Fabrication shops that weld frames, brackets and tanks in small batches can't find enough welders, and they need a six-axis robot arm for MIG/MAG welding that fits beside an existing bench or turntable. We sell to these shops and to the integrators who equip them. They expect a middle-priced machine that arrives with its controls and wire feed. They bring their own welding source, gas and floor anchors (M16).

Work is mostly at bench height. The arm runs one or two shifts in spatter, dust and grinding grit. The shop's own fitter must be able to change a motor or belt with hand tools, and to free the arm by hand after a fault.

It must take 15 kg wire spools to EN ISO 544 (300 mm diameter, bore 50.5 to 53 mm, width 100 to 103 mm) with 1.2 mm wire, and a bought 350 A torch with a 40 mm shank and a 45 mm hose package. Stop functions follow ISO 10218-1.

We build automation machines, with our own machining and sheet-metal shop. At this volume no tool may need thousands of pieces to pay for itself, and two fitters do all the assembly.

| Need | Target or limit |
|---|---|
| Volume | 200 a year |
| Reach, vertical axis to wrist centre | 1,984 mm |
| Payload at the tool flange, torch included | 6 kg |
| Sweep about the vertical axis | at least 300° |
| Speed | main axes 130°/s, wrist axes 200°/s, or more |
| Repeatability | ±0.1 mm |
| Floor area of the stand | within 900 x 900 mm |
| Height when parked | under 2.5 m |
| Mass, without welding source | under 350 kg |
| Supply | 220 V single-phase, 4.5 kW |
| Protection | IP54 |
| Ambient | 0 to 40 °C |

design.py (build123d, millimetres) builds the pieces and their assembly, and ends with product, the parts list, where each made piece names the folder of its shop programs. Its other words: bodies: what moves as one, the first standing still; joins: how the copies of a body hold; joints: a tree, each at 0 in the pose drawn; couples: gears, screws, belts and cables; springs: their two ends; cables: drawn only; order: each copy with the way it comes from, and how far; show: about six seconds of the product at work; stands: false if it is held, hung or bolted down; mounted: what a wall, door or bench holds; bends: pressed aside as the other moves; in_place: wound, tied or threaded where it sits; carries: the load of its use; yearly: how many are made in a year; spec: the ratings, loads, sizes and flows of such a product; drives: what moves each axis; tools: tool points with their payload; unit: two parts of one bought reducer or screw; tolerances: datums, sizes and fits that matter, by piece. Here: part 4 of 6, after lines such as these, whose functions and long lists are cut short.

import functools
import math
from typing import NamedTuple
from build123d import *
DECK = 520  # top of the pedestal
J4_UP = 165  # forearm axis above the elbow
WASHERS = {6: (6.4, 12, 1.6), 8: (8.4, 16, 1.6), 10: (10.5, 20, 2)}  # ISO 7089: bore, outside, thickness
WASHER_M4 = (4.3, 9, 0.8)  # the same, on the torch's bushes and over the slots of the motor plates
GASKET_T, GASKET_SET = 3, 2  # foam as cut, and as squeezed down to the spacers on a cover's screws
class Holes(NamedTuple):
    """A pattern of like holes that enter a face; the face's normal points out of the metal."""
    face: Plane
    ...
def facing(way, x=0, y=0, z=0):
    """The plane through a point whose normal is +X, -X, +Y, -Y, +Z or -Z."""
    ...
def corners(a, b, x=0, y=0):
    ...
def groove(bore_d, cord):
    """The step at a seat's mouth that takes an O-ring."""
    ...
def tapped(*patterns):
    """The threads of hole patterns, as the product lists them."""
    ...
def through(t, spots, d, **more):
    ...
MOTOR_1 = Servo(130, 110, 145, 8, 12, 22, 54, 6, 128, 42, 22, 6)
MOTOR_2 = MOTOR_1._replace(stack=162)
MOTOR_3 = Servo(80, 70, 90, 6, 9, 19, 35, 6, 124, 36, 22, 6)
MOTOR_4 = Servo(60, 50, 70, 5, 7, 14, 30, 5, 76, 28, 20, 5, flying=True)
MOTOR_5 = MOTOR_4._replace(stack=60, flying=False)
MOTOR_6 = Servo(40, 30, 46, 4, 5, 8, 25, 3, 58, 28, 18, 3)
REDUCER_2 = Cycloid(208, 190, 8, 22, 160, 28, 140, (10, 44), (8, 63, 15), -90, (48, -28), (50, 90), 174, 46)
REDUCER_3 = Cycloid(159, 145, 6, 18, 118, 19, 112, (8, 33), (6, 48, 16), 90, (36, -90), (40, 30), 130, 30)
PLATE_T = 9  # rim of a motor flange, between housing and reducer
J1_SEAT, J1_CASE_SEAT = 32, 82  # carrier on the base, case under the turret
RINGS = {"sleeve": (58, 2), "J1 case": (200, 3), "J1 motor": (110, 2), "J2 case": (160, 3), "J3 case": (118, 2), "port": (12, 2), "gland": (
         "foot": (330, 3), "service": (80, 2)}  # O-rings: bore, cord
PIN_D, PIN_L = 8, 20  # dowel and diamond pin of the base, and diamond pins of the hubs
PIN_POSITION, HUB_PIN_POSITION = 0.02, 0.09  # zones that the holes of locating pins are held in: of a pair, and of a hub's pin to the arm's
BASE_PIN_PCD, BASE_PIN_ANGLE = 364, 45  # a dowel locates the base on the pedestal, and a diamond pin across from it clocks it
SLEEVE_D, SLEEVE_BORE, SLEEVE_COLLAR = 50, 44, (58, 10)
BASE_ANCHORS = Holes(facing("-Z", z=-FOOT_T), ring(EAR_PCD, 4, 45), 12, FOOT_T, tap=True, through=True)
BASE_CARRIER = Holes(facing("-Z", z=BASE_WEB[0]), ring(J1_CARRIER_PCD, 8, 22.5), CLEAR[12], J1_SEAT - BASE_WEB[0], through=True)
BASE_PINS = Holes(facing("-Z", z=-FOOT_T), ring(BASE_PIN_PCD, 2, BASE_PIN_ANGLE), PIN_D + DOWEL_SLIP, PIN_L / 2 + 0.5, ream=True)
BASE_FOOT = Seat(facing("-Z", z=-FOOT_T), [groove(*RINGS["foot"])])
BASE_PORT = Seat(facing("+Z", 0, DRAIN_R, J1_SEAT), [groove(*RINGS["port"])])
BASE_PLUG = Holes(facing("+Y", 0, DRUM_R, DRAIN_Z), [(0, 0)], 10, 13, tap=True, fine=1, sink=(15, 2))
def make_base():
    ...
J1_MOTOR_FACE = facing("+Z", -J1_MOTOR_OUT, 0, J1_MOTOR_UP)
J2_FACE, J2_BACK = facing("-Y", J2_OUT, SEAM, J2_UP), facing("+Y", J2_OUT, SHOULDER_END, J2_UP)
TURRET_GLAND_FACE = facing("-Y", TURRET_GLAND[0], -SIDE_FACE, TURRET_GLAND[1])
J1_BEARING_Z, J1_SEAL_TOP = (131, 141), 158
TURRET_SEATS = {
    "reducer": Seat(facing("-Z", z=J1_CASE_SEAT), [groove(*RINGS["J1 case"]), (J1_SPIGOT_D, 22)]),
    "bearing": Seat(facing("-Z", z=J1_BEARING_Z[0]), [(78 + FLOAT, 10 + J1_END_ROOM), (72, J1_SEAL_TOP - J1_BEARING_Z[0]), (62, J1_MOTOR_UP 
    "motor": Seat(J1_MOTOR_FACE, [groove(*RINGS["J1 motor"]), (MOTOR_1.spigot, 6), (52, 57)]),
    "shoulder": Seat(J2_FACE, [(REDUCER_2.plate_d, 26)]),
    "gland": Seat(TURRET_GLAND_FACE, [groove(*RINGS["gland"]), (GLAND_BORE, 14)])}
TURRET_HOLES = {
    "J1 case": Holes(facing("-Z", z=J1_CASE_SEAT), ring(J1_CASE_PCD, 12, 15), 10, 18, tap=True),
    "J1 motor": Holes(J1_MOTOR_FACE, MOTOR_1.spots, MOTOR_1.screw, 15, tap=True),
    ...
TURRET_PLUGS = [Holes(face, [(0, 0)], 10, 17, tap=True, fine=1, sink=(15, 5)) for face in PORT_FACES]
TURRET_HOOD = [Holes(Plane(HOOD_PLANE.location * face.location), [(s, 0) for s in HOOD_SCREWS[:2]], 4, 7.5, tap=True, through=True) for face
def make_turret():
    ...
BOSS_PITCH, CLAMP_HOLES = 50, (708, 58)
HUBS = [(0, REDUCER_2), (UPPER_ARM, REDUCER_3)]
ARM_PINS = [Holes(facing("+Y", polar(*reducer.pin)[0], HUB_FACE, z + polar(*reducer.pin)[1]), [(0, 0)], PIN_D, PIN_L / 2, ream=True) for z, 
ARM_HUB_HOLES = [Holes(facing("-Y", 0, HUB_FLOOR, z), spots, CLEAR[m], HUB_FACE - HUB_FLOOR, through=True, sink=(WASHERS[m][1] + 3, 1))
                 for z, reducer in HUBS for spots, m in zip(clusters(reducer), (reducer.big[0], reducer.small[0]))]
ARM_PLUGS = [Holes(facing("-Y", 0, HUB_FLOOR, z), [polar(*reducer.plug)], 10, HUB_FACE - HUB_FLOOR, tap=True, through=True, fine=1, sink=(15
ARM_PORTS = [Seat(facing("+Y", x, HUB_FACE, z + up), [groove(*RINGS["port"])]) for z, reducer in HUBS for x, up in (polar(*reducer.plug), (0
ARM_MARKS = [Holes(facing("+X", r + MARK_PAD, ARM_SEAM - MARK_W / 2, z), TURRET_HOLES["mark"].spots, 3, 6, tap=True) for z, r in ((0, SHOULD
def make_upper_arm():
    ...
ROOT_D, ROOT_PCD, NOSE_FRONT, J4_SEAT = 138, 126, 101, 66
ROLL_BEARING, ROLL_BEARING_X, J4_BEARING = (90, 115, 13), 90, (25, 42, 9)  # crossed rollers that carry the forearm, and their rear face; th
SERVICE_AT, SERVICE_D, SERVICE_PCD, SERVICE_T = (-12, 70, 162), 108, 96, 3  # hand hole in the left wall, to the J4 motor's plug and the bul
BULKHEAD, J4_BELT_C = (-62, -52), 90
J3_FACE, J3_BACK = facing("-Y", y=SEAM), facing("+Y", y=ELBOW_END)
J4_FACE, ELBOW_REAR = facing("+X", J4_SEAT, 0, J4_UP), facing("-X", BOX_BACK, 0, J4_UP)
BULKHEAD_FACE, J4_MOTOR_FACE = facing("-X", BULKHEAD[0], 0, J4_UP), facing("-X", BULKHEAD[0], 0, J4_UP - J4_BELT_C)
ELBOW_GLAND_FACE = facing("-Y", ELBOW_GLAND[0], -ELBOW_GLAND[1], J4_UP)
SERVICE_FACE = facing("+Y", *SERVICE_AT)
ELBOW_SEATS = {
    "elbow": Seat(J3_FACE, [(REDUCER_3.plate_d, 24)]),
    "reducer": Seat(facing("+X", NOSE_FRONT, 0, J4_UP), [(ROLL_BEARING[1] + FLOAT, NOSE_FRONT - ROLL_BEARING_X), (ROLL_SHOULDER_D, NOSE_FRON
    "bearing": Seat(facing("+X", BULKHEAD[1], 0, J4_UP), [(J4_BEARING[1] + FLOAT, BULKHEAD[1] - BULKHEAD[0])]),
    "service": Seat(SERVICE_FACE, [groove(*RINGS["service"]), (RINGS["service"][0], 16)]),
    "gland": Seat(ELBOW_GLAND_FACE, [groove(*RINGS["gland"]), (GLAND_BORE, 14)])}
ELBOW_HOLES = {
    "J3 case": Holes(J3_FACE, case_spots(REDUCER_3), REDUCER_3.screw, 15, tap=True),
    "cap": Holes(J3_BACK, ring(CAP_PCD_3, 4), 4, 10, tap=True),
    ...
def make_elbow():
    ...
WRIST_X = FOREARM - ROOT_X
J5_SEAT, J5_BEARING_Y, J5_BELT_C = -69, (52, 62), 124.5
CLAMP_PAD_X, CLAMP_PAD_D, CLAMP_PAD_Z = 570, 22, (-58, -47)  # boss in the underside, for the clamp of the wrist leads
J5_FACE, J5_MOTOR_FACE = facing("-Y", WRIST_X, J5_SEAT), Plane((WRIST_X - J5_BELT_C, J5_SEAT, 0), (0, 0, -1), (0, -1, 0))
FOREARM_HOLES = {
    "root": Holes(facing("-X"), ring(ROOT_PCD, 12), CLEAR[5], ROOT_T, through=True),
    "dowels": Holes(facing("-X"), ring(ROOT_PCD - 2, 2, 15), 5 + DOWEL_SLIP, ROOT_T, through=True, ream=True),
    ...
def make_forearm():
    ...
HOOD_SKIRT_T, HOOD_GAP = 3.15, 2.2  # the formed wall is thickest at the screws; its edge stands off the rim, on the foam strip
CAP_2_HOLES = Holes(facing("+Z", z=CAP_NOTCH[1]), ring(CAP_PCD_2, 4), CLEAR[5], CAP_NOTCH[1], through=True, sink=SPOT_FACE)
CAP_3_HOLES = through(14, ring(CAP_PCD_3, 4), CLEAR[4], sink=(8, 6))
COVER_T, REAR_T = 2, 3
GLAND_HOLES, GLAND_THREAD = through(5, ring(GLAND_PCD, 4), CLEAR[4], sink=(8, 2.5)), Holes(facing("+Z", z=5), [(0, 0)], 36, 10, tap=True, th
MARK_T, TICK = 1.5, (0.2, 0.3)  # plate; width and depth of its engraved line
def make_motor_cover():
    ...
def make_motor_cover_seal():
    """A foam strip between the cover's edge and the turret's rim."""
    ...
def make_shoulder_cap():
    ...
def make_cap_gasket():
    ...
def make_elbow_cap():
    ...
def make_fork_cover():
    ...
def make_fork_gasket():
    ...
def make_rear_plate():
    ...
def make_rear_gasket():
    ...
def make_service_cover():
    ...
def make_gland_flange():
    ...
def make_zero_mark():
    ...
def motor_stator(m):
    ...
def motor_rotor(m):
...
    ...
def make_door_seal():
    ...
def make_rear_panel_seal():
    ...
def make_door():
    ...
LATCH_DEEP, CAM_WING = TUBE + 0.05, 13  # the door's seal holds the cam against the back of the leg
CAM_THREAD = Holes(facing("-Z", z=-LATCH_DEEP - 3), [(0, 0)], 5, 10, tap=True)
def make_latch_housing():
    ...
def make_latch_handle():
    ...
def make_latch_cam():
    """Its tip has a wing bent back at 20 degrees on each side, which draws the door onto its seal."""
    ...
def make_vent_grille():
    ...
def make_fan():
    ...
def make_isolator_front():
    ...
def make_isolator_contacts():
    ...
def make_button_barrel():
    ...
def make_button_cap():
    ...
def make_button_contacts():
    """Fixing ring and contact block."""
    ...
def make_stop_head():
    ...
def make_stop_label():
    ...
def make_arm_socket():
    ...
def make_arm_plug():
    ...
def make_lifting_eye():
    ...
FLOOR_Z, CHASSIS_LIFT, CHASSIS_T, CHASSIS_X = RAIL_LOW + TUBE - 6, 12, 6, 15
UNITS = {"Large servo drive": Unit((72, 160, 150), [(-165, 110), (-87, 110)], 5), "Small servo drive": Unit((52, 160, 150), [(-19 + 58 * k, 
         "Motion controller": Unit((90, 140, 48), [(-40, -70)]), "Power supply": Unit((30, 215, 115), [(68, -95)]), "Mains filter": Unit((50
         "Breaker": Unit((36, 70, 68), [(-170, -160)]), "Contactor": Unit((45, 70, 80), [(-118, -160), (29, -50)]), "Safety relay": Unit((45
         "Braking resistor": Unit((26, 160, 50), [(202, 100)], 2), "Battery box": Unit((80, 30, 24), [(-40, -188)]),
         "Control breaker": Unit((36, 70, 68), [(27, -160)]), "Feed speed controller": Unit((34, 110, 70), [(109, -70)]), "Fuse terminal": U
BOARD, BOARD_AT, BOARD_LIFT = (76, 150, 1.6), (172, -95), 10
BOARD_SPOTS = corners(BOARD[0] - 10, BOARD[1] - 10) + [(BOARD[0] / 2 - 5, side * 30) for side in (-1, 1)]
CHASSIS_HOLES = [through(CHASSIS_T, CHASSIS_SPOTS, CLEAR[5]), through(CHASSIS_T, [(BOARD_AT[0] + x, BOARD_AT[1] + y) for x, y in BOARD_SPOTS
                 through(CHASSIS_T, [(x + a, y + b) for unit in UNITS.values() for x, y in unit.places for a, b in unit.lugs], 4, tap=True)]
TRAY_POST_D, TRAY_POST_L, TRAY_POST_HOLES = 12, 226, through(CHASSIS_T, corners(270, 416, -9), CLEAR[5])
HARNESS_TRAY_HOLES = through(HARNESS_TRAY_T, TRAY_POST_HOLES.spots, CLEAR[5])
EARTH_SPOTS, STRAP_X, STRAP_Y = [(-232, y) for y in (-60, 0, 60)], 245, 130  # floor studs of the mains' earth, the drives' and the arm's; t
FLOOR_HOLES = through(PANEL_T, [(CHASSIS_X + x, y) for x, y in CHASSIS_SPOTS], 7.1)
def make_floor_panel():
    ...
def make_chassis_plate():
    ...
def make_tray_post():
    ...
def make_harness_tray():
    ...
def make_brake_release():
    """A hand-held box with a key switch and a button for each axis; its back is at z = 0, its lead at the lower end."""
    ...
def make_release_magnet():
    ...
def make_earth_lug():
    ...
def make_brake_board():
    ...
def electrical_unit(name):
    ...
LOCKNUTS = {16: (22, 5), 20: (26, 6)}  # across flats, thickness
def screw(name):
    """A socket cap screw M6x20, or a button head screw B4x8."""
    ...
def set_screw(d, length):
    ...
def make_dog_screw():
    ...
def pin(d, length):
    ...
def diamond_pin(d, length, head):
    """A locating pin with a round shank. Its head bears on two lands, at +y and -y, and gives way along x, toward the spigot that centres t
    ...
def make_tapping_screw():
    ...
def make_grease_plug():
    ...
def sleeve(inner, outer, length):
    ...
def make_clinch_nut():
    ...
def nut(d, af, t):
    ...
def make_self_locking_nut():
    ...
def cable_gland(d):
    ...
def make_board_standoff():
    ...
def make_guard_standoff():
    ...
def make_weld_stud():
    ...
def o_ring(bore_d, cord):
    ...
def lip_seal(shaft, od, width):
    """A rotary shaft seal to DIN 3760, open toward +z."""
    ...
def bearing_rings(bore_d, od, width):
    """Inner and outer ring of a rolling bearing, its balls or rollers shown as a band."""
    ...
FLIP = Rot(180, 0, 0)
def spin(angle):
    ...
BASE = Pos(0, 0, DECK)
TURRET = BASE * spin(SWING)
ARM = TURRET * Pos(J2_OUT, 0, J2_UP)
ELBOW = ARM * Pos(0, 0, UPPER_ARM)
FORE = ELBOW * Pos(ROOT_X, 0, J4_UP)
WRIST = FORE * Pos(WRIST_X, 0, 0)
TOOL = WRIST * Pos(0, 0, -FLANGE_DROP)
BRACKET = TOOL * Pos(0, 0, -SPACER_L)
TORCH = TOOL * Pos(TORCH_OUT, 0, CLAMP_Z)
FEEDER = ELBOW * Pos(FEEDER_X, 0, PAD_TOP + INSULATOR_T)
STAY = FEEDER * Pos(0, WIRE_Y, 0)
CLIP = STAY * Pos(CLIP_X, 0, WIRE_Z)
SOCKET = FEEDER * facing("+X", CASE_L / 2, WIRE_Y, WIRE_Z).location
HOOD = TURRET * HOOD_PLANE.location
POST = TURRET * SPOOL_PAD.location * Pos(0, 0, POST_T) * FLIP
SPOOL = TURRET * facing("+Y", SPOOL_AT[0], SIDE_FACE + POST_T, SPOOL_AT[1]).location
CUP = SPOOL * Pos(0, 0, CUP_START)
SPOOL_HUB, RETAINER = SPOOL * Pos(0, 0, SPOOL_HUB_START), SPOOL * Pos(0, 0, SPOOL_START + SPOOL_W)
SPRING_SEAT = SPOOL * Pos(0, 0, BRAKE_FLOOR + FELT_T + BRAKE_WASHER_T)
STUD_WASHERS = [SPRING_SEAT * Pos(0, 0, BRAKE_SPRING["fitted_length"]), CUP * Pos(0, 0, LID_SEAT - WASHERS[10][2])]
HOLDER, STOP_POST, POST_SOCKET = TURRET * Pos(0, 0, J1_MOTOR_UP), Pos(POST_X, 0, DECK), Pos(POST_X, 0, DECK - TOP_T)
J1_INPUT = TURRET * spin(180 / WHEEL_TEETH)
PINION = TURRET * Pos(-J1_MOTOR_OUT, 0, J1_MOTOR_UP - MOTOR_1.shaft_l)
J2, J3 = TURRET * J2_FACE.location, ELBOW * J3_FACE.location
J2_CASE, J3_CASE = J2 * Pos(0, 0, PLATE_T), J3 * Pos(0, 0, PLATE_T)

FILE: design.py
J4, J5, J6 = ELBOW * J4_FACE.location, FORE * J5_FACE.location, WRIST * Pos(0, 0, J6_SEAT)
HUB, NOSE = J4 * Pos(0, 0, ROLL_BEARING_X - J4_SEAT), ELBOW * ELBOW_SEATS["reducer"].face.location
J4_SHAFT = ELBOW * facing("-X", ROLL_INPUT_X, 0, J4_UP).location
J4_PLATE, J5_PLATE = ELBOW * J4_MOTOR_FACE.location, FORE * J5_MOTOR_FACE.location
INPUT_GEARS = {"J2": J2_CASE * spin(180), "J3": J3_CASE * spin(90), "J6": J6 * spin(90)}
JOURNAL = WRIST * WRIST_SEATS["journal"].face.location
MOTORS = {"J1": (MOTOR_1, TURRET * J1_MOTOR_FACE.location * FLIP), "J2": (MOTOR_2, J2 * Pos(0, 0, -REDUCER_2.plate_l) * spin(180)), "J3": (MOTOR_3, J3 * Pos(0, 0, -REDUCER_3.plate_l) * spin(90)),
          "J4": (MOTOR_4, J4_PLATE * spin(180)), "J5": (MOTOR_5, J5_PLATE * spin(-90)), "J6": (MOTOR_6, WRIST * Pos(0, 0, J6_MOTOR_Z) * FLIP * spin(-90))}
PULLEYS = {"J4 motor pulley": (J4_TEETH, MOTOR_4.shaft, MOTORS["J4"][1] * Pos(0, 0, PULLEY_LIFT)), "J4 shaft pulley": (J4_TEETH, J4_BEARING[0], J4_SHAFT * Pos(0, 0, SHAFT_L - PULLEY_L)),
           "J5 motor pulley": (J5_TEETH, MOTOR_5.shaft, MOTORS["J5"][1] * Pos(0, 0, PULLEY_LIFT)), "J5 reducer pulley": (J5_TEETH, MOTOR_5.shaft, J5 * Pos(0, 0, PULLEY_LIFT))}
GLANDS = [TURRET * TURRET_GLAND_FACE.location, ELBOW * ELBOW_GLAND_FACE.location]
COVERS = [FORE * FOREARM_HOLES[side].face.location for side in ("near cover", "far cover")]
MARKS = [(frame * h.face.location, body) for frame, h, body in ((TURRET, TURRET_HOLES["mark"], "turret"), (ARM, ARM_MARKS[0], "upper arm"), (ARM, ARM_MARKS[1], "upper arm"), (ELBOW, ELBOW_HOLES["mark"], "elbow"))]
HINGES = [FEEDER * Pos(x, CASE_SEAM, CASE_H) for x in HINGE_X]
CORNERS = [Pos(x, y) * spin(90 * k) for k, (x, y) in enumerate(corners(2 * LEG_X, 2 * LEG_Y))]
PANEL = facing("-X", PANEL_IN - PED_L / 2, 0, OPEN_MID).location
SIDE, REAR = facing("+X", PED_L / 2 - PANEL_IN, 0, OPEN_MID).location, facing("+Y", 0, PED_W / 2, OPEN_MID).location
DOOR = Pos(0, -PED_W / 2, RAIL_HIGH - TOP_GAP - DOOR_H / 2)
DOOR_STOP = facing("-Y", 0, DOOR_FLANGE + DOOR_SEAL_SET - PED_W / 2, OPEN_MID).location
REAR_PANEL = REAR * Pos(0, 0, GASKET_SET)
LATCH = DOOR * facing("-Y", LATCH_X).location
PIVOTS = [DOOR * h.face.location * Pos(0, 0, -DOOR_T) * FLIP for h in DOOR_HOLES[2:]]
PLATE = Pos(CHASSIS_X, 0, FLOOR_Z + CHASSIS_LIFT)
HARNESS_TRAY, RELEASE_BOX = PLATE * Pos(0, 0, CHASSIS_T + TRAY_POST_L), SIDE * Pos(*RELEASE_AT, RELEASE_MAGNET[1])
CONNECTOR = SIDE * Pos(*CONNECTOR_AT, -PANEL_T) * FLIP
STUDS = [Pos(STRAP_X, -STRAP_Y, FLOOR_Z + PANEL_T), Pos(STRAP_X, STRAP_Y, FLOOR_Z + PANEL_T) * spin(180),
         DOOR * facing("+Y", 170, DOOR_T, -90).location * spin(90), REAR_PANEL * Pos(170, 90) * FLIP * spin(90), *[Pos(*spot, FLOOR_Z + PANEL_T) for spot in EARTH_SPOTS]]
BONDS = [TURRET * TURRET_HOLES["earth"].seats()[0] * spin(180), ELBOW * ELBOW_HOLES["earth"].seats()[0]]
LUGS = [stud * Pos(0, 0, 1) for stud in STUDS] + BONDS
PCB = PLATE * Pos(*BOARD_AT, CHASSIS_T + BOARD_LIFT)
FEEDER_INLETS = {name: FEEDER * facing("-X", -x, *spot).location for name, x, spot in (("wire", CASE_L / 2, (WIRE_Y, WIRE_Z)), ("gas", TRAY_END, GAS_AT), ("current", TRAY_END, CURRENT_AT))}
ANGLES = [FEEDER * Pos(end * (CASE_L / 2 - CASE_T), sum(ANGLE_Y) / 2, CASE_H - CASE_T) * spin(90 + 90 * end) for end in (-1, 1)]
WIRE_OUTLET = CUP * CUP_OUTLET.location
SHOULDER_CAP, ELBOW_CAP, REAR_PLATE = TURRET * J2_BACK.location, ELBOW * J3_BACK.location, ELBOW * ELBOW_REAR.location
SERVICE = ELBOW * SERVICE_FACE.location
GUARD, INLINE = ELBOW * BULKHEAD_FACE.location * Pos(0, 0, GUARD_LIFT), SERVICE * FLIP
LEAD_CLAMP = FORE * Pos(CLAMP_PAD_X, 0, CLAMP_PAD_Z[1])
GROMMETS = [JOURNAL * Pos(0, 0, JOURNAL_L + 3 - GROMMET[2]), *[GUARD * Pos(x, y, GUARD_T - GROMMET[2]) for x, y in GUARD_HOLES[1].spots]]
RING_FACES = {"sleeve": [BASE * Pos(0, 0, J1_SEAT)], "J1 case": [TURRET * TURRET_SEATS["reducer"].face.location], "J1 motor": [TURRET * J1_MOTOR_FACE.location], "J2 case": [J2_CASE], "J3 case": [J3_CASE],
              "port": [ARM * port.face.location for port in ARM_PORTS] + [BASE * BASE_PORT.face.location, TOOL * Pos(0, 0, TOOL_TOP)], "gland": GLANDS, "elbow cap": [ELBOW_CAP * FLIP], "wrist lid": [WRIST * WRIST_SEATS["lid"].face.location],
              "foot": [BASE * BASE_FOOT.face.location], "service": [SERVICE]}


def at(frame, *patterns, lift=0):
    """Where the screws of hole patterns bear: on the floor of a counterbore, or lift above the face."""
    return [frame * seat for h in patterns for seat in h.seats(lift - (h.sink[1] if h.sink else 0))]


def behind(frame, *patterns):
    """The same for screws that come from the far side of through holes."""
    return [frame * seat * FLIP for h in patterns for seat in h.seats(-h.depth)]


# A diamond pin's lands stand square to the line from its joint's centre
HUB_PINS = [place * spin(-reducer.pin[1]) for place, (z, reducer) in zip(at(ARM, *ARM_PINS, lift=-PIN_L / 2), HUBS)]
BASE_DOWEL, BASE_DIAMOND = [place * spin(BASE_PIN_ANGLE) * FLIP for place in at(BASE, BASE_PINS, lift=PIN_L / 2)]


def motor_screws(axis):
    m, frame = MOTORS[axis]
    return behind(frame, Holes(Plane.XY, m.spots, m.screw, m.flange))


PLUGS = at(TURRET, *TURRET_PLUGS) + at(ARM, *ARM_PLUGS) + at(BASE, BASE_PLUG)
PIPES = at(J2, flange_holes(*DRIVE_2)[2], lift=-PIPE_IN) + at(J3, flange_holes(*DRIVE_3)[2], lift=-PIPE_IN)
HUB_SCREWS = [m for z, reducer in HUBS for m in (reducer.big[0], reducer.small[0])]  # each on a washer of 300 HV
HUB_WASHERS = {m: at(ARM, *[h for h, size in zip(ARM_HUB_HOLES, HUB_SCREWS) if size == m]) for m in WASHERS}
SLIDE_WASHERS = at(ELBOW, ELBOW_HOLES["motor plate"], lift=SLIDE_T) + at(FORE, FOREARM_HOLES["motor plate"], lift=SLIDE_T)

SMALL_DOWELS = [frame * Pos(*SPACER_PIN.spots[0], -8) for frame in (TOOL, BRACKET)] + at(SPOOL, SPINDLE_PIN, lift=-SPINDLE_PIN.depth) + at(STOP_POST, POST_PIN, lift=-POST_PIN.depth)
COUPLINGS, LEAD_GLAND = at(ELBOW, ELBOW_HOLES["lead way"]), at(ELBOW, ELBOW_HOLES["feeder lead"])[0]

# Every set of screws: its size, the body it is on, and its places. M: socket cap, class 12.9; B: button head.
# Those on the arm, the set screws, the spool's stud and the door's pivots go in with medium thread locker; the feeder lid's three go in dry.
FIXINGS = {
    "base": ("M12x30", "pedestal", at(BASE, BASE_ANCHORS, lift=SEAT_FLOOR)),
    "J1 carrier": ("M12x45", "pedestal", at(BASE, BASE_CARRIER)),
    "stop post": ("M12x30", "pedestal", at(STOP_POST, POST_THREAD, lift=SOCKET_FLOOR)),
    "arm socket": ("B4x8", "pedestal", at(CONNECTOR, CONNECTOR_THREADS, lift=PANEL_T)),
    "fans": ("M4x35", "pedestal", [PANEL * Pos(x + a, y + b, -PANEL_T - 25) * FLIP for x, y in VENTS for a, b in FAN_SPOTS]),
    "isolator": ("M4x16", "pedestal", at(PANEL * Pos(*ISOLATOR_AT), ISOLATOR_THREADS, lift=PANEL_T + 5)),
    "chassis": ("M5x12", "pedestal", at(PLATE, CHASSIS_HOLES[0])),
    **{f"{body} earth": ("M5x8", body, [lug * Pos(0, 0, 1.6)]) for body, lug in zip(("turret", "elbow"), BONDS)},
    "units": ("B4x8", "pedestal", at(PLATE, CHASSIS_HOLES[2], lift=2)),
    "tray posts": ("B5x16", "pedestal", behind(PLATE, TRAY_POST_HOLES)),
    "harness tray": ("B5x12", "pedestal", at(HARNESS_TRAY, HARNESS_TRAY_HOLES)),
    "board": ("B3x6", "pedestal", at(PCB, through(BOARD[2], BOARD_SPOTS, 3))),
    "upper pivot": ("M5x12", "door", [PIVOTS[0] * Pos(0, 0, 2)]),
    "lower pivot": ("M5x12", "door", [PIVOTS[1] * Pos(0, 0, 2)]),
    "latch": ("B4x6", "door", behind(DOOR, DOOR_HOLES[1])),
    "cam": ("B5x8", "latch", at(LATCH, CAM_THREAD)),
    "J1 case": ("M10x40", "turret", at(TURRET, TURRET_HOLES["J1 case"], lift=J1_FLANGE[1])),
    "centre gear": ("M5x16", "J1 input", at(J1_INPUT * Pos(0, 0, J1_INPUT_TOP), WHEEL_HOLES)),
    "harness holder": ("M5x16", "turret", at(HOLDER, HOLDER_HOLES)),
    "J2 input": ("M6x40", "J2 rotor", at(INPUT_GEARS["J2"], end_hole(*DRIVE_2))),
    "J3 input": ("M6x40", "J3 rotor", at(INPUT_GEARS["J3"], end_hole(*DRIVE_3))),
    "J6 input": ("M3x8", "J6 rotor", at(INPUT_GEARS["J6"], WAVE_END)),
    "J1 motor": ("M8x25", "turret", motor_screws("J1")),
    "J2 motor": ("M8x25", "turret", motor_screws("J2")),
    "J2 case": ("M8x45", "turret", at(TURRET, TURRET_HOLES["J2 case"], lift=PLATE_T + REDUCER_2.flange)),
    "shoulder cap": ("M5x16", "turret", at(SHOULDER_CAP, CAP_2_HOLES, lift=GASKET_SET)),
    "hood right": ("B4x8", "turret", at(TURRET, TURRET_HOOD[0], lift=HOOD_SKIRT_T)),
    "hood left": ("B4x8", "turret", at(TURRET, TURRET_HOOD[1], lift=HOOD_SKIRT_T)),
    "turret gland": ("M4x10", "turret", at(GLANDS[0], GLAND_HOLES)),
    "spool bracket": ("M8x20", "turret", at(TURRET, TURRET_HOLES["spool"], lift=POST_T)),
    "spindle": ("M8x25", "turret", at(SPOOL, SPINDLE_HOLES[0], lift=POST_T)),
    "spool cover": ("B5x12", "turret", at(CUP, CUP_HOLES[1])),
    **{label: (f"M{m}x{length}", "upper arm", at(ARM, h, lift=WASHERS[m][2])) for label, length, m, h in
       zip(("J2 hub large", "J2 hub small", "J3 hub large", "J3 hub small"), (30, 30, 30, 25), HUB_SCREWS, ARM_HUB_HOLES)},
    **{f"mark {k + 1}": ("B3x6", body, [place * Pos(x, y, MARK_T) for x, y in TURRET_HOLES["mark"].spots]) for k, (place, body) in enumerate(MARKS)},
    "J3 motor": ("M6x20", "elbow", motor_screws("J3")),
    "J3 case": ("M6x40", "elbow", at(ELBOW, ELBOW_HOLES["J3 case"], lift=PLATE_T + REDUCER_3.flange)),
    "elbow cap": ("M4x16", "elbow", at(ELBOW_CAP, CAP_3_HOLES)),
    "elbow gland": ("M4x10", "elbow", at(GLANDS[1], GLAND_HOLES)),
    "J4 case": ("M4x16", "elbow", at(ELBOW, ELBOW_HOLES["J4 case"], lift=ROLL_FT)),
    "roll ring": ("M4x16", "elbow", at(NOSE, ROLL_RING_HOLES)),
    "service cover": ("B4x10", "elbow", at(ELBOW, ELBOW_HOLES["service"], lift=SERVICE_T)),
    "J4 coupling": ("B4x10", "elbow", [SERVICE * Pos(0, 0, SERVICE_T)]),
    "lead guard": ("B4x16", "elbow", at(GUARD, GUARD_HOLES[0])),
    "J4 shaft": ("M3x8", "J4 input", at(J4_SHAFT, ROLL_SHAFT_HOLES)),
    "J4 motor": ("M5x12", "elbow", motor_screws("J4")),
    "J4 plate": ("M4x16", "elbow", at(ELBOW, ELBOW_HOLES["motor plate"], lift=SLIDE_T + WASHER_M4[2])),
    "rear plate": ("B4x12", "elbow", at(ELBOW, ELBOW_HOLES["rear"], lift=GASKET_SET + REAR_T)),
    "tray": ("M6x25", "elbow", at(FEEDER, TRAY_HOLES[0], lift=TRAY_BUSH[4] + TRAY_WASHER[2])),
    "feed unit": ("M4x10", "elbow", at(FEEDER, TRAY_HOLES[3], lift=FEED_FOOT)),
    "stay": ("M6x12", "elbow", at(FEEDER, TRAY_HOLES[1])),
    "clip": ("M6x16", "elbow", behind(STAY, STAY_HOLES[1])),
    "shell hinges": ("B4x6", "elbow", behind(FEEDER, case_holes(1)[1])),
    "lid hinges": ("B4x6", "feeder lid", behind(FEEDER, case_holes(-1)[1])),
    **{f"lid screw {k}": ("B4x6", f"lid screw {k}", [place]) for k, place in enumerate(at(FEEDER, *case_holes(-1)[::2]), 1)},
    "shell side": ("B4x6", "elbow", at(FEEDER, case_holes(1)[0])),
    "shell back": ("B4x6", "elbow", behind(FEEDER, case_holes(1)[-1])),
    "torch socket": ("M4x12", "elbow", at(FEEDER, FEED_THREADS, lift=CASE_T + 6)),
    "roll hub": ("M4x35", "forearm", at(HUB, ROLL_HUB_HOLES[0])),
    "root": ("M5x20", "forearm", behind(FORE, FOREARM_HOLES["root"])),
    "lead clamp": ("B5x20", "forearm", at(FORE, FOREARM_HOLES["lead clamp"])),
    "J5 case": ("M4x16", "forearm", at(J5, WAVE_HOLES)),
    "J5 motor": ("M5x12", "forearm", motor_screws("J5")),
    "J5 plate": ("M4x16", "forearm", at(FORE, FOREARM_HOLES["motor plate"], lift=SLIDE_T + WASHER_M4[2])),
    "near cover": ("B3x10", "forearm", at(FORE, FOREARM_HOLES["near cover"], lift=GASKET_SET + COVER_T)),
    "far cover": ("B3x10", "forearm", at(FORE, FOREARM_HOLES["far cover"], lift=GASKET_SET + COVER_T)),
    "J5 output": ("M5x16", "wrist", behind(WRIST, WRIST_HOLES["output"])),
    "journal": ("M4x30", "wrist", at(JOURNAL, JOURNAL_HOLES)),
    "J6 plate": ("M5x20", "wrist", at(WRIST, J6_PLATE_HOLES[0])),
    "nose": ("M4x16", "wrist", at(WRIST, J6_PLATE_HOLES[1])),
    "J6 motor": ("M4x12", "wrist", motor_screws("J6")),
    "wrist lid": ("B3x10", "wrist", at(WRIST, WRIST_HOLES["lid"], lift=WRIST_LID_T)),
    "tool flange": ("M5x20", "flange", at(TOOL, TOOL_HOLES[0])),
    "torch bracket": ("M4x50", "flange", at(BRACKET, BRACKET_HOLES[0], lift=TORCH_BUSH[4] + WASHER_M4[2])),
    "torch clamp": ("M6x25", "flange", at(BRACKET, BRACKET_HOLES[1])),
    "clamp screw": ("M6x40", "flange", at(TORCH, CLAMP_HOLES[0]))}


def screws(size):
    return [place * screw(size) for kind, body, places in FIXINGS.values() if kind == size for place in places]


def screw_name(size):
    return ("Cap screw " if size[0] == "M" else "Button screw ") + "M" + size[1:]


def screw_copies(label):
    size, first = FIXINGS[label][0], 1
    for other, (kind, body, places) in FIXINGS.items():
        if other == label:
            return [f"{screw_name(size)}-{first + k}" for k in range(len(places))]
        first += len(places) * (kind == size)


def each(places, piece):
    return [place * piece for place in places]


def o_rings(name):
    return each([face * Pos(0, 0, -groove(*RINGS[name])[1] / 2) for face in RING_FACES[name]], o_ring(*RINGS[name]))


def spacers(m, places):
    return each(places, sleeve(m + 0.3, 2 * m, GASKET_SET))


def units(name):
    return each([PLATE * Pos(*p, CHASSIS_T) for p in UNITS[name].places], electrical_unit(name))


def pulleys(*names):
    return each([PULLEYS[name][2] for name in names], pulley(*PULLEYS[names[0]][:2]))


if __name__ == "__main__":
    large_rings, small_rings, roll_rings = bearing_rings(60, 78, 10), bearing_rings(*J4_BEARING), bearing_rings(*ROLL_BEARING)
    large_bearings = [TURRET * Pos(0, 0, J1_BEARING_Z[0]), FORE * facing("+Y", WRIST_X, J5_BEARING_Y[0]).location]
    assembly = Compound(children=[
        *each([c * Pos(0, 0, LEG_MID) * Rot(0, 90, 0) for c in CORNERS[2:]], make_leg()),  # Leg
        *each([Pos(x, LEG_Y, LEG_MID) * Rot(0, 90, 0) for x in (LEG_X, -LEG_X)], make_rear_leg()),  # Rear leg
        *each(CORNERS, make_foot_plate()),  # Foot plate
        *each([c * spin(a) * Pos(TUBE / 2, GUSSET[2] / 2, FOOT_PLATE_T) * Rot(90, 0, 0) for c in CORNERS for a in (0, 90)], make_gusset()),  # Gusset
        *each([Pos(0, -LEG_Y, z + TUBE / 2) for z in (RAIL_LOW, RAIL_HIGH)], make_front_rail()),  # Front rail
        *each([Pos(0, LEG_Y, z + TUBE / 2) for z in (RAIL_LOW, RAIL_HIGH)], make_rear_rail()),  # Rear rail
        *each([Pos(x, 0, z + TUBE / 2) * spin(90) for z in (RAIL_LOW, RAIL_HIGH) for x in (-LEG_X, LEG_X)], make_side_rail()),  # Side rail
        Pos(0, 0, DECK - TOP_T) * make_top_plate(),  # Top plate-1
        Pos(0, 0, DECK - TOP_T - SEAT_T) * make_seat_plate(),  # Seat plate-1
        POST_SOCKET * make_post_socket(),  # Post socket-1
        Pos(0, 0, FLOOR_Z) * make_floor_panel(),  # Floor panel-1
        PANEL * Pos(0, 0, -PANEL_T) * make_control_panel(),  # Control panel-1
        SIDE * Pos(0, 0, -PANEL_T) * make_side_panel(),  # Side panel-1
        DOOR_STOP * Pos(0, 0, -DOOR_STOP_T) * make_door_stop(),  # Door stop-1
        DOOR_STOP * make_door_seal(),  # Door seal-1
        REAR * make_rear_panel_seal(),  # Rear panel seal-1
        REAR_PANEL * make_rear_panel(),  # Rear panel-1
        *each(at(REAR_PANEL, REAR_PANEL_HOLES), make_tapping_screw()),  # Tapping screw
        *each([Pos(x, y, DECK) * spin(90) for x, y in TOP_HOLES[0].spots], make_lifting_eye()),  # Lifting eye
        STOP_POST * make_stop_post(),  # Stop post-1
        DOOR * make_door(),  # Door-1
        *each(PIVOTS, make_clinch_nut()),  # Clinch nut
        *each([p * Pos(0, 0, -DOOR_T - DOOR_WASHER) for p in PIVOTS], sleeve(5.3, 10, DOOR_WASHER)),  # Door washer
        LATCH * make_latch_housing(),  # Latch housing-1
        LATCH * make_latch_handle(),  # Latch handle-1
        LATCH * Pos(0, 0, -LATCH_DEEP - 3) * make_latch_cam(),  # Latch cam-1
        *each([PANEL * Pos(*p) for p in VENTS], make_vent_grille()),  # Vent grille
        *each([PANEL * Pos(*p, -PANEL_T - 25) for p in VENTS], make_fan()),  # Fan
        PANEL * Pos(*ISOLATOR_AT) * make_isolator_front(),  # Isolator front-1
        PANEL * Pos(*ISOLATOR_AT) * make_isolator_contacts(),  # Isolator contacts-1
        PANEL * Pos(*STOP_AT) * make_stop_label(),  # Stop disc-1
        PANEL * Pos(*STOP_AT, 1) * make_button_barrel(),  # Stop barrel-1
        PANEL * Pos(*STOP_AT, 1) * make_stop_head(),  # Stop head-1
        PANEL * Pos(*STOP_AT) * make_button_contacts(),  # Stop contacts-1
        PANEL * Pos(*BUTTONS_AT[0]) * make_button_barrel(),  # On barrel-1
        PANEL * Pos(*BUTTONS_AT[0]) * make_button_cap(),  # On button-1
        PANEL * Pos(*BUTTONS_AT[0]) * make_button_contacts(),  # On contacts-1
        PANEL * Pos(*BUTTONS_AT[1]) * make_button_barrel(),  # Off barrel-1
        PANEL * Pos(*BUTTONS_AT[1]) * make_button_cap(),  # Off button-1
        PANEL * Pos(*BUTTONS_AT[1]) * make_button_contacts(),  # Off contacts-1
        *each([SIDE * Pos(*p) for p in INLETS], cable_gland(20)),  # Cable gland
        *each([SIDE * Pos(*p, -PANEL_T) * FLIP for p in INLETS] + [FEEDER_INLETS["current"] * Pos(0, 0, -TRAY_T) * FLIP], nut(20, *LOCKNUTS[20])),  # Locknut M20
        CONNECTOR * make_arm_socket(),  # Arm socket-1
        CONNECTOR * Pos(0, 0, CONNECTOR_BASE[2]) * make_arm_plug(),  # Arm plug-1
        *each([Pos(*p, FLOOR_Z) for p in FLOOR_HOLES.spots], sleeve(5, 7.1, CHASSIS_LIFT)),  # Chassis standoff
        *each(STUDS, make_weld_stud()),  # Earth stud
        *each(STUDS, sleeve(7, 13, 1)),  # Earth shim
        *each(LUGS, make_earth_lug()),  # Earth lug
        *each([lug * Pos(0, 0, 1) for lug in LUGS], sleeve(5.3, 10, 0.6)),  # Toothed washer
        *each([lug * Pos(0, 0, 1.6) for lug in LUGS[:len(STUDS)]], nut(5, 8, 4.7)),  # Earth nut
        PLATE * make_chassis_plate(),  # Chassis plate-1
        *each(at(PLATE, CHASSIS_HOLES[1]), make_board_standoff()),  # Board standoff
        PCB * make_brake_board(),  # Brake board-1
        *units("Large servo drive"),  # Large servo drive
        *units("Small servo drive"),  # Small servo drive
        *units("Motion controller"),  # Motion controller
        *units("Power supply"),  # Power supply
        *units("Mains filter"),  # Mains filter
        *units("Breaker"),  # Breaker
        *units("Contactor"),  # Contactor
        *units("Safety relay"),  # Safety relay
        *units("Braking resistor"),  # Braking resistor
        *units("Battery box"),  # Battery box
        *units("Control breaker"),  # Control breaker
        *units("Feed speed controller"),  # Feed speed controller
        *units("Fuse terminal"),  # Fuse terminal
        *each(at(PLATE, TRAY_POST_HOLES), make_tray_post()),  # Tray post
        HARNESS_TRAY * make_harness_tray(),  # Harness tray-1
        RELEASE_BOX * make_brake_release(),  # Brake release-1
        RELEASE_BOX * make_release_magnet(),  # Release magnet-1
        BASE * make_base(),  # Base-1

        BASE * Pos(0, 0, J1_SEAT - SLEEVE_COLLAR[1]) * make_j1_sleeve(),  # J1 sleeve-1
        *each([BASE_DOWEL, SPOOL_HUB * Pos(DRIVE_PIN_R, 0)], pin(PIN_D, PIN_L)),  # Dowel 8x20
        *each([*HUB_PINS, BASE_DIAMOND], diamond_pin(PIN_D, PIN_L, PIN_L / 2)),  # Diamond pin 8x20
        HOLDER * make_harness_holder(),  # Harness holder-1
        HOLDER * make_harness_clamp(),  # Harness clamp-1
        BASE * make_j1_reducer_carrier(),  # J1 reducer carrier-1
        TURRET * make_j1_reducer_case(),  # J1 reducer case-1
        J1_INPUT * make_j1_reducer_input(),  # J1 reducer input-1
        J1_INPUT * Pos(0, 0, J1_INPUT_TOP) * make_centre_gear(),  # Centre gear-1
        PINION * make_pinion(),  # Pinion-1
        PINION * PINION_SCREW.face.location * Pos(0, 0, 0.9) * set_screw(6, 6),  # Pinion set screw-1
        *each(large_bearings, large_rings[0]),  # Large bearing inner ring
        *each(large_bearings, large_rings[1]),  # Large bearing outer ring
        TURRET * Pos(0, 0, J1_SEAL_TOP) * FLIP * lip_seal(SLEEVE_D, 72, 8),  # J1 seal-1
        TURRET * make_turret(),  # Turret-1
        HOOD * make_motor_cover(),  # Motor cover-1
        HOOD * make_motor_cover_seal(),  # Motor cover seal-1
        SHOULDER_CAP * make_cap_gasket(),  # Cap gasket-1
        SHOULDER_CAP * Pos(0, 0, GASKET_SET) * make_shoulder_cap(),  # Shoulder cap-1
        *each(PLUGS, sleeve(10.2, 14, 1)),  # Sealing ring
        *each([plug * Pos(0, 0, 1) for plug in PLUGS], make_grease_plug()),  # Grease plug
        *each(PIPES, make_grease_pipe()),  # Grease pipe
        *each([pipe * Pos(0, 0, PIPE_L) for pipe in PIPES], make_grease_cap()),  # Grease cap
        *o_rings("foot"),  # Foot O-ring
        *o_rings("service"),  # Service O-ring
        *o_rings("sleeve"),  # Sleeve O-ring
        *o_rings("J1 case"),  # J1 case O-ring
        *o_rings("J1 motor"),  # J1 motor O-ring
        *o_rings("J2 case"),  # J2 case O-ring
        *o_rings("J3 case"),  # J3 case O-ring
        *o_rings("port"),  # Port O-ring
        *o_rings("gland"),  # Gland O-ring
        *o_rings("elbow cap"),  # Elbow cap O-ring
        *o_rings("wrist lid"),  # Wrist lid O-ring
        *spacers(3, at(FORE, FOREARM_HOLES["near cover"], FOREARM_HOLES["far cover"])),  # Spacer M3
        *spacers(4, at(ELBOW, ELBOW_HOLES["rear"]) + at(REAR, REAR_PANEL_HOLES, lift=-PANEL_T)),  # Spacer M4
        *spacers(5, at(TURRET, TURRET_HOLES["cap"])),  # Spacer M5
        *each(GLANDS, make_gland_flange()),  # Gland flange
        *each([g * Pos(0, 0, 5) for g in GLANDS], make_conduit_fitting()),  # Conduit fitting
        *each([place for place, body in MARKS], make_zero_mark()),  # Zero mark
        J2 * make_j2_motor_flange(),  # J2 motor flange-1
        J2 * Pos(0, 0, flange_floor(REDUCER_2) - 7) * lip_seal(*DRIVE_2[2], 7),  # J2 seal-1
        J2_CASE * cycloid_case(REDUCER_2),  # J2 reducer case-1
        J2_CASE * cycloid_output(*DRIVE_2),  # J2 reducer output-1
        INPUT_GEARS["J2"] * cycloid_input(*DRIVE_2),  # J2 reducer input-1
        J3 * make_j3_motor_flange(),  # J3 motor flange-1
        J3 * Pos(0, 0, flange_floor(REDUCER_3) - 7) * lip_seal(*DRIVE_3[2], 7),  # J3 seal-1
        J3_CASE * cycloid_case(REDUCER_3),  # J3 reducer case-1
        J3_CASE * cycloid_output(*DRIVE_3),  # J3 reducer output-1
        INPUT_GEARS["J3"] * cycloid_input(*DRIVE_3),  # J3 reducer input-1
        ARM * make_upper_arm(),  # Upper arm-1
        *each(HUB_WASHERS[6], sleeve(*WASHERS[6])),  # Washer M6
        *each(HUB_WASHERS[8], sleeve(*WASHERS[8])),  # Washer M8
        *each(HUB_WASHERS[10] + STUD_WASHERS, sleeve(*WASHERS[10])),  # Washer M10
        ELBOW * make_elbow(),  # Elbow housing-1
        SERVICE * make_service_cover(),  # Service cover-1
        ELBOW_CAP * make_elbow_cap(),  # Elbow cap-1
        REAR_PLATE * make_rear_gasket(),  # Rear gasket-1
        REAR_PLATE * Pos(0, 0, GASKET_SET) * make_rear_plate(),  # Rear plate-1
        *each(COUPLINGS, make_lead_coupling()),  # Lead coupling
        *each(at(ELBOW, ELBOW_HOLES["guard"]), make_guard_standoff()),  # Guard standoff
        GUARD * make_lead_guard(),  # Lead guard-1
        INLINE * make_inline_coupling(),  # J4 coupling-1
        LEAD_CLAMP * make_lead_clamp(),  # Lead clamp-1
        LEAD_GLAND * cable_gland(12),  # Lead gland-1
        J4 * make_roll_housing(),  # J4 reducer case-1
        J4 * make_roll_output(),  # J4 reducer output-1
        J4 * make_roll_input_shaft(),  # J4 reducer input-1
        J4_SHAFT * make_roll_shaft(),  # J4 shaft-1
        J4_SHAFT * Pos(0, 0, SHAFT_JOURNAL) * small_rings[0],  # J4 bearing inner ring-1
        J4_SHAFT * Pos(0, 0, SHAFT_JOURNAL) * small_rings[1],  # J4 bearing outer ring-1
        *each([J4_PLATE, J5_PLATE], make_motor_plate()),  # Motor plate
        *pulleys("J4 motor pulley"),  # J4 motor pulley
        *pulleys("J4 shaft pulley"),  # J4 shaft pulley
        *pulleys("J5 motor pulley", "J5 reducer pulley"),  # J5 pulley
        *each([seat for teeth, shaft, place in PULLEYS.values() if shaft == MOTOR_4.shaft for seat in at(place, *pulley_screws(shaft))], set_screw(4, 5)),  # Pulley set screw
        *each(at(PULLEYS["J4 shaft pulley"][2], *pulley_screws(J4_BEARING[0]), lift=-0.25), make_dog_screw()),  # Dog screw
        J4_PLATE * Pos(0, 0, BELT_UP) * spin(90) * belt(J4_TEETH, J4_BELT_C),  # J4 belt-1
        J5_PLATE * Pos(0, 0, BELT_UP) * spin(90) * belt(J5_TEETH, J5_BELT_C),  # J5 belt-1
        J4 * Pos(0, 0, ROLL_OUTZ) * make_roll_disc(),  # Roll disc-1
        HUB * roll_rings[0],  # Roll bearing inner ring-1
        HUB * roll_rings[1],  # Roll bearing outer ring-1
        NOSE * make_roll_ring(),  # Roll ring-1
        HUB * make_roll_hub(),  # Roll hub-1
        HUB * Pos(0, 0, HUB_WEB - TUBE_SLEEVE[2]) * make_j4_sleeve(),  # J4 sleeve-1
        *each(at(HUB, ROLL_HUB_HOLES[2], lift=-9), pin(5, 16)),  # Dowel
        FORE * make_forearm(),  # Forearm-1
        *each(COVERS, make_fork_gasket()),  # Fork gasket
        *each([c * Pos(0, 0, GASKET_SET) for c in COVERS], make_fork_cover()),  # Fork cover
        J5 * make_wave_case(),  # J5 reducer case-1
        J5 * make_wave_output(),  # J5 reducer output-1
        J5 * make_j5_reducer_input(),  # J5 reducer input-1
        WRIST * make_wrist_body(),  # Wrist body-1
        WRIST * Pos(0, 0, WRIST_Z[1]) * make_wrist_lid(),  # Wrist lid-1
        JOURNAL * make_wrist_journal(),  # Wrist journal-1
        *each(GROMMETS, sleeve(*GROMMET)),  # Lead grommet
        WRIST * make_j6_motor_plate(),  # J6 motor plate-1
        J6 * make_wave_case(),  # J6 reducer case-1
        J6 * make_j6_reducer_output(),  # J6 reducer output-1
        INPUT_GEARS["J6"] * make_j6_reducer_input(),  # J6 reducer input-1
        J6 * make_wrist_nose(),  # Wrist nose-1
        TOOL * make_tool_flange(),  # Tool flange-1
        MOTORS["J1"][1] * motor_stator(MOTOR_1),  # J1 stator-1
        MOTORS["J1"][1] * motor_rotor(MOTOR_1),  # J1 rotor-1
        MOTORS["J1"][1] * motor_brake(MOTOR_1),  # J1 brake-1
        MOTORS["J1"][1] * motor_encoder(MOTOR_1),  # J1 encoder-1
        MOTORS["J2"][1] * motor_stator(MOTOR_2),  # J2 stator-1
        MOTORS["J2"][1] * motor_rotor(MOTOR_2),  # J2 rotor-1
        MOTORS["J2"][1] * motor_brake(MOTOR_2),  # J2 brake-1
        MOTORS["J2"][1] * motor_encoder(MOTOR_2),  # J2 encoder-1
        MOTORS["J3"][1] * motor_stator(MOTOR_3),  # J3 stator-1
        MOTORS["J3"][1] * motor_rotor(MOTOR_3),  # J3 rotor-1
        MOTORS["J3"][1] * motor_brake(MOTOR_3),  # J3 brake-1
        MOTORS["J3"][1] * motor_encoder(MOTOR_3),  # J3 encoder-1
        MOTORS["J4"][1] * motor_stator(MOTOR_4),  # J4 stator-1
        MOTORS["J4"][1] * motor_rotor(MOTOR_4),  # J4 rotor-1
        MOTORS["J4"][1] * motor_brake(MOTOR_4),  # J4 brake-1
        MOTORS["J4"][1] * motor_encoder(MOTOR_4),  # J4 encoder-1
        MOTORS["J5"][1] * motor_stator(MOTOR_5),  # J5 stator-1
        MOTORS["J5"][1] * motor_rotor(MOTOR_5),  # J5 rotor-1
        MOTORS["J5"][1] * motor_brake(MOTOR_5),  # J5 brake-1
        MOTORS["J5"][1] * motor_encoder(MOTOR_5),  # J5 encoder-1
        MOTORS["J6"][1] * motor_stator(MOTOR_6),  # J6 stator-1
        MOTORS["J6"][1] * motor_rotor(MOTOR_6),  # J6 rotor-1
        MOTORS["J6"][1] * motor_brake(MOTOR_6),  # J6 brake-1
        MOTORS["J6"][1] * motor_encoder(MOTOR_6),  # J6 encoder-1
        TOOL * make_torch_spacer(),  # Torch spacer-1
        BRACKET * make_torch_bracket(),  # Torch bracket-1
        *each(at(BRACKET, BRACKET_HOLES[0]), shoulder_bush(*TORCH_BUSH)),  # Torch bush
        *each(at(BRACKET, BRACKET_HOLES[0], lift=TORCH_BUSH[4]) + SLIDE_WASHERS, sleeve(*WASHER_M4)),  # Washer M4
        TORCH * make_torch_clamp(),  # Torch clamp-1
        *each(SMALL_DOWELS, pin(4, 16)),  # Dowel 4x16
        *each(at(TORCH, CLAMP_PINS, lift=BRACKET_OUT - TORCH_OUT + TORCH_D / 2 - KEY_IN), pin(KEY_D, KEY_L)),  # Dowel 5x24
        TORCH * make_torch_body(),  # Torch body-1
        TORCH * make_torch_neck(),  # Torch neck-1
        FEEDER * Pos(0, 0, -INSULATOR_T) * make_feeder_insulator(),  # Feeder insulator-1
        *each(at(FEEDER, TRAY_HOLES[0]), make_insulating_bush()),  # Insulating bush
        *each(at(FEEDER, TRAY_HOLES[0], lift=TRAY_BUSH[4]), sleeve(*TRAY_WASHER)),  # Large washer M6
        FEEDER * make_feeder_tray(),  # Feeder tray-1
        FEEDER * make_feeder_lid(),  # Feeder lid-1
        FEEDER * make_feeder_shell(),  # Feeder shell-1
        *each(ANGLES, make_corner_angle()),  # Corner angle
        *each(HINGES, hinge_leaf(1)),  # Hinge fixed leaf
        *each(HINGES, hinge_leaf(-1)),  # Hinge moving leaf
        FEEDER * make_feed_unit(),  # Feed unit-1
        FEEDER * facing("+Y", *ROLL_AT).location * make_feed_roll(),  # Feed roll-1
        FEEDER_INLETS["gas"] * make_gas_valve(),  # Gas valve-1
        FEEDER_INLETS["current"] * make_welding_plug(),  # Welding plug-1
        SOCKET * make_torch_socket(),  # Torch socket-1
        *each([FEEDER_INLETS["wire"], WIRE_OUTLET], cable_gland(16)),  # Wire gland
        *each([FEEDER_INLETS["wire"] * Pos(0, 0, -CASE_T) * FLIP, WIRE_OUTLET * Pos(0, 0, -CUP_T) * FLIP, FEEDER_INLETS["gas"]], nut(16, *LOCKNUTS[16])),  # Locknut M16
        STAY * make_cable_stay(),  # Cable stay-1
        CLIP * make_cable_clip(),  # Cable clip-1
        POST * make_spool_bracket(),  # Spool bracket-1
        SPOOL * make_spool_spindle(),  # Spool spindle-1
        CUP * make_spool_cover(),  # Spool cover-1
        SPOOL * Pos(0, 0, SPOOL_START) * make_wire_spool(),  # Wire spool-1
        SPOOL_HUB * make_spool_hub(),  # Spool hub-1
        RETAINER * make_spool_retainer(),  # Spool retainer-1
        at(RETAINER, RETAINER_THREAD)[0] * make_thumb_screw(),  # Thumb screw-1
        SPOOL * Pos(0, 0, SPINDLE_END) * spin(30) * nut(10, 16, JAM_NUT_T),  # Jam nut-1
        SPOOL * Pos(0, 0, BRAKE_FLOOR) * make_felt_washer(),  # Felt washer-1
        SPRING_SEAT * Pos(0, 0, -BRAKE_WASHER_T) * make_brake_washer(),  # Brake washer-1
        SPRING_SEAT * make_brake_spring(),  # Brake spring-1
        SPOOL * Pos(0, 0, SPINDLE_END - STUD_IN + STUD_L) * make_spool_stud(),  # Spool stud-1
        *each([STUD_WASHERS[0] * Pos(0, 0, WASHERS[10][2]), STUD_WASHERS[1] * FLIP], make_self_locking_nut()),  # Self-locking nut
        CUP * Pos(0, 0, LID_SEAT) * make_spool_lid(),  # Spool lid-1
        CUP * Pos(0, 0, LID_SEAT - GASKET_T) * make_spool_lid_seal(),  # Spool lid seal-1
        CUP * Pos(0, 0, LID_SEAT + LID_T) * make_spool_knob(),  # Spool knob-1
        *screws("M3x8"),  # Cap screw M3x8
        *screws("M4x10"),  # Cap screw M4x10
        *screws("M4x12"),  # Cap screw M4x12
        *screws("M4x16"),  # Cap screw M4x16
        *screws("M4x30"),  # Cap screw M4x30
        *screws("M4x35"),  # Cap screw M4x35
        *screws("M4x50"),  # Cap screw M4x50
        *screws("M5x8"),  # Cap screw M5x8
        *screws("M5x12"),  # Cap screw M5x12
        *screws("M5x16"),  # Cap screw M5x16
        *screws("M5x20"),  # Cap screw M5x20
        *screws("M6x12"),  # Cap screw M6x12
        *screws("M6x16"),  # Cap screw M6x16
        *screws("M6x20"),  # Cap screw M6x20
        *screws("M6x25"),  # Cap screw M6x25
        *screws("M6x40"),  # Cap screw M6x40
        *screws("M8x20"),  # Cap screw M8x20
        *screws("M8x25"),  # Cap screw M8x25
        *screws("M8x30"),  # Cap screw M8x30
        *screws("M8x45"),  # Cap screw M8x45
        *screws("M10x30"),  # Cap screw M10x30
        *screws("M10x40"),  # Cap screw M10x40
        *screws("M12x30"),  # Cap screw M12x30
        *screws("M12x45"),  # Cap screw M12x45
        *screws("B3x6"),  # Button screw M3x6
        *screws("B3x10"),  # Button screw M3x10
        *screws("B4x6"),  # Button screw M4x6
        *screws("B4x8"),  # Button screw M4x8
        *screws("B4x10"),  # Button screw M4x10
        *screws("B4x12"),  # Button screw M4x12
        *screws("B4x16"),  # Button screw M4x16
        *screws("B5x8"),  # Button screw M5x8
        *screws("B5x12"),  # Button screw M5x12
        *screws("B5x16"),  # Button screw M5x16
        *screws("B5x20"),  # Button screw M5x20
    ])


# ---------------------------------------------------------------- the product
ORANGE, DARK, CHARCOAL, BLACK_STEEL = "#f26f0c paint", "#45474a paint", "#55565a paint", "blackened steel"
S235, DC01, ALU, CAST_ALU = "mild steel S235", "steel DC01", "aluminium 6061-T6", "aluminium A356"


def made(name, material, finish, *patterns):
    return {name: {"folder": name.lower().replace(" ", "_"), "material": material, "finish": finish, **({"threads": tapped(*patterns)} if tapped(*patterns) else {})}}


def bought(name, sold_as, material, finish, grams, *patterns, **more):
    return {name: {"bought": sold_as, "material": material, "finish": finish, "grams": grams, **({"threads": tapped(*patterns)} if patterns else {}), **more}}


def located(*patterns, zone=PIN_POSITION):
    """The reamed holes that locate a joint, by a point on each one's axis."""
    return {"features": [{"at": list(seat.position), "d": h.d, "position": zone} for h in patterns for seat in h.seats(-h.depth / 2)]}


def male(d, pitch, z0, z1):
    return [{"male": True, "d": d, "pitch": pitch, "from": [0, 0, z0], "to": [0, 0, z1]}]


def servo(axis, rating, grams):
    sold_as = f"AC servo motor {MOTORS[axis][0].frame} frame, 220 V, {rating}, with 24 V spring brake and 17-bit absolute encoder" + ", with flying lead and plug" * MOTORS[axis][0].flying
    parts = (("stator", "electrical steel", "black paint", 0.55), ("rotor", "alloy steel", "bright steel", 0.26), ("brake", "steel", "grey paint", 0.16), ("encoder", "aluminium", "red plastic", 0.03))
    return {name: entry for part, material, finish, share in parts for name, entry in
            bought(f"{axis} {part}", sold_as, material, finish, round(share * grams), *[MOTORS[axis][0].end_thread] * (part == "rotor")).items()}


def reducer_unit(axis, sold_as, grams, output="output", threads=(), input_threads=()):
    return {**bought(f"{axis} reducer case", sold_as, "alloy steel", "grey steel", grams[0]), **bought(f"{axis} reducer {output}", sold_as, "alloy steel", "bright steel", grams[1], *threads),
            **bought(f"{axis} reducer input", sold_as, "alloy steel", "bright steel", grams[2], *input_threads)}


def n(name, *numbers):
    return [f"{name}-{k}" for k in numbers or (1,)]


def one(*names):
    return [f"{name}-1" for name in names]


def upto(name, count):
    return n(name, *range(1, count + 1))


def point(frame, x=0, y=0, z=0):
    return list((frame * Pos(x, y, z)).position)


def way(frame, x=0, y=0, z=0):
    return list(((frame * Pos(x, y, z)).position - frame.position).normalized())


def put(copies, frame=Location(), travel=60, **towards):
    return {"put": copies, "from": way(frame, **(towards or {"z": 1})), "travel": travel}


def reach_in(copies, *moves):
    """A step with several straight moves, from the place outward."""
    return {"put": copies, "path": [list(move) for move in moves]}


def backed_out(label):
    size, body, places = FIXINGS[label]
    return Vector(way(places[0], z=1)) * (int(size.split("x")[1]) + 2)


def drive_in(*labels, then=()):
    return [reach_in(screw_copies(label), backed_out(label), *then) for label in labels]


def drive_in_ring(label):
    """Screws round a column or tube, each brought in from its own side."""
    spots = [place.position for place in FIXINGS[label][2]]
    middle = sum(spots, Vector()) / len(spots)
    return [reach_in([copy], backed_out(label) * 3, (spot - middle).normalized() * 300) for copy, spot in zip(screw_copies(label), spots)]


def group(name, first, *steps):
    return {"group": name, "steps": [{"put": first}, *steps]}


def motor(axis):
    return one(*[f"{axis} {part}" for part in ("stator", "rotor", "brake", "encoder")])

def motor_case(axis):
    return [copy for copy in motor(axis) if "rotor" not in copy]


def gearbox(axis):
    return one(*[f"{axis} reducer {part}" for part in ("case", "carrier" if axis == "J1" else "output", "input")])


def hinge(name, on, moves, frame, axis, **more):
    return {"name": name, "type": "hinge", "on": on, "moves": moves, "at": point(frame), "axis": way(frame, *axis), **more}


def fit_pulley(copy, name, set_screws):
    teeth, shaft, place = PULLEYS[name]
    return [put([copy], place, 30), *[reach_in([each_screw], Vector(way(place * h.face.location, z=1)) * 16, Vector(way(place, z=1)) * 70) for each_screw, h in zip(set_screws, pulley_screws(shaft))]]


def fit_plug(*numbers):
    return [put(n(name, k), PLUGS[k - 1], 14) for k in numbers for name in ("Sealing ring", "Grease plug")]


def fit_strap(k):
    """The shim round an earth stud's flange, and its lug, washer and nut."""
    return [put(n(name, k), STUDS[k - 1], 14) for name in STRAP]


def fit_bond(k, body):
    return [*[put(n(name, len(STUDS) + k), BONDS[k - 1], 80) for name in STRAP[1:3]], *drive_in(f"{body} earth")]


def cycloid_drive(axis, frame, k):
    return group(f"{axis} drive", one(f"{axis} motor flange"), put(one(f"{axis} seal"), frame, 50), put(one(f"{axis} case O-ring"), frame, 20), put(gearbox(axis), frame, 70),
                 *[put(n(name, k), frame, 20, z=-1) for name in ("Grease pipe", "Grease cap")], put(motor(axis), frame, 260, z=-1), *drive_in(f"{axis} motor", f"{axis} input"))


def belt_motor(axis, k, wheel):
    return group(f"{axis} motor", n("Motor plate", k), put(motor(axis), MOTORS[axis][1], 40, z=-1), *drive_in(f"{axis} motor"), *fit_pulley(wheel, f"{axis} motor pulley", n("Pulley set screw", 2 * k - 1, 2 * k)))
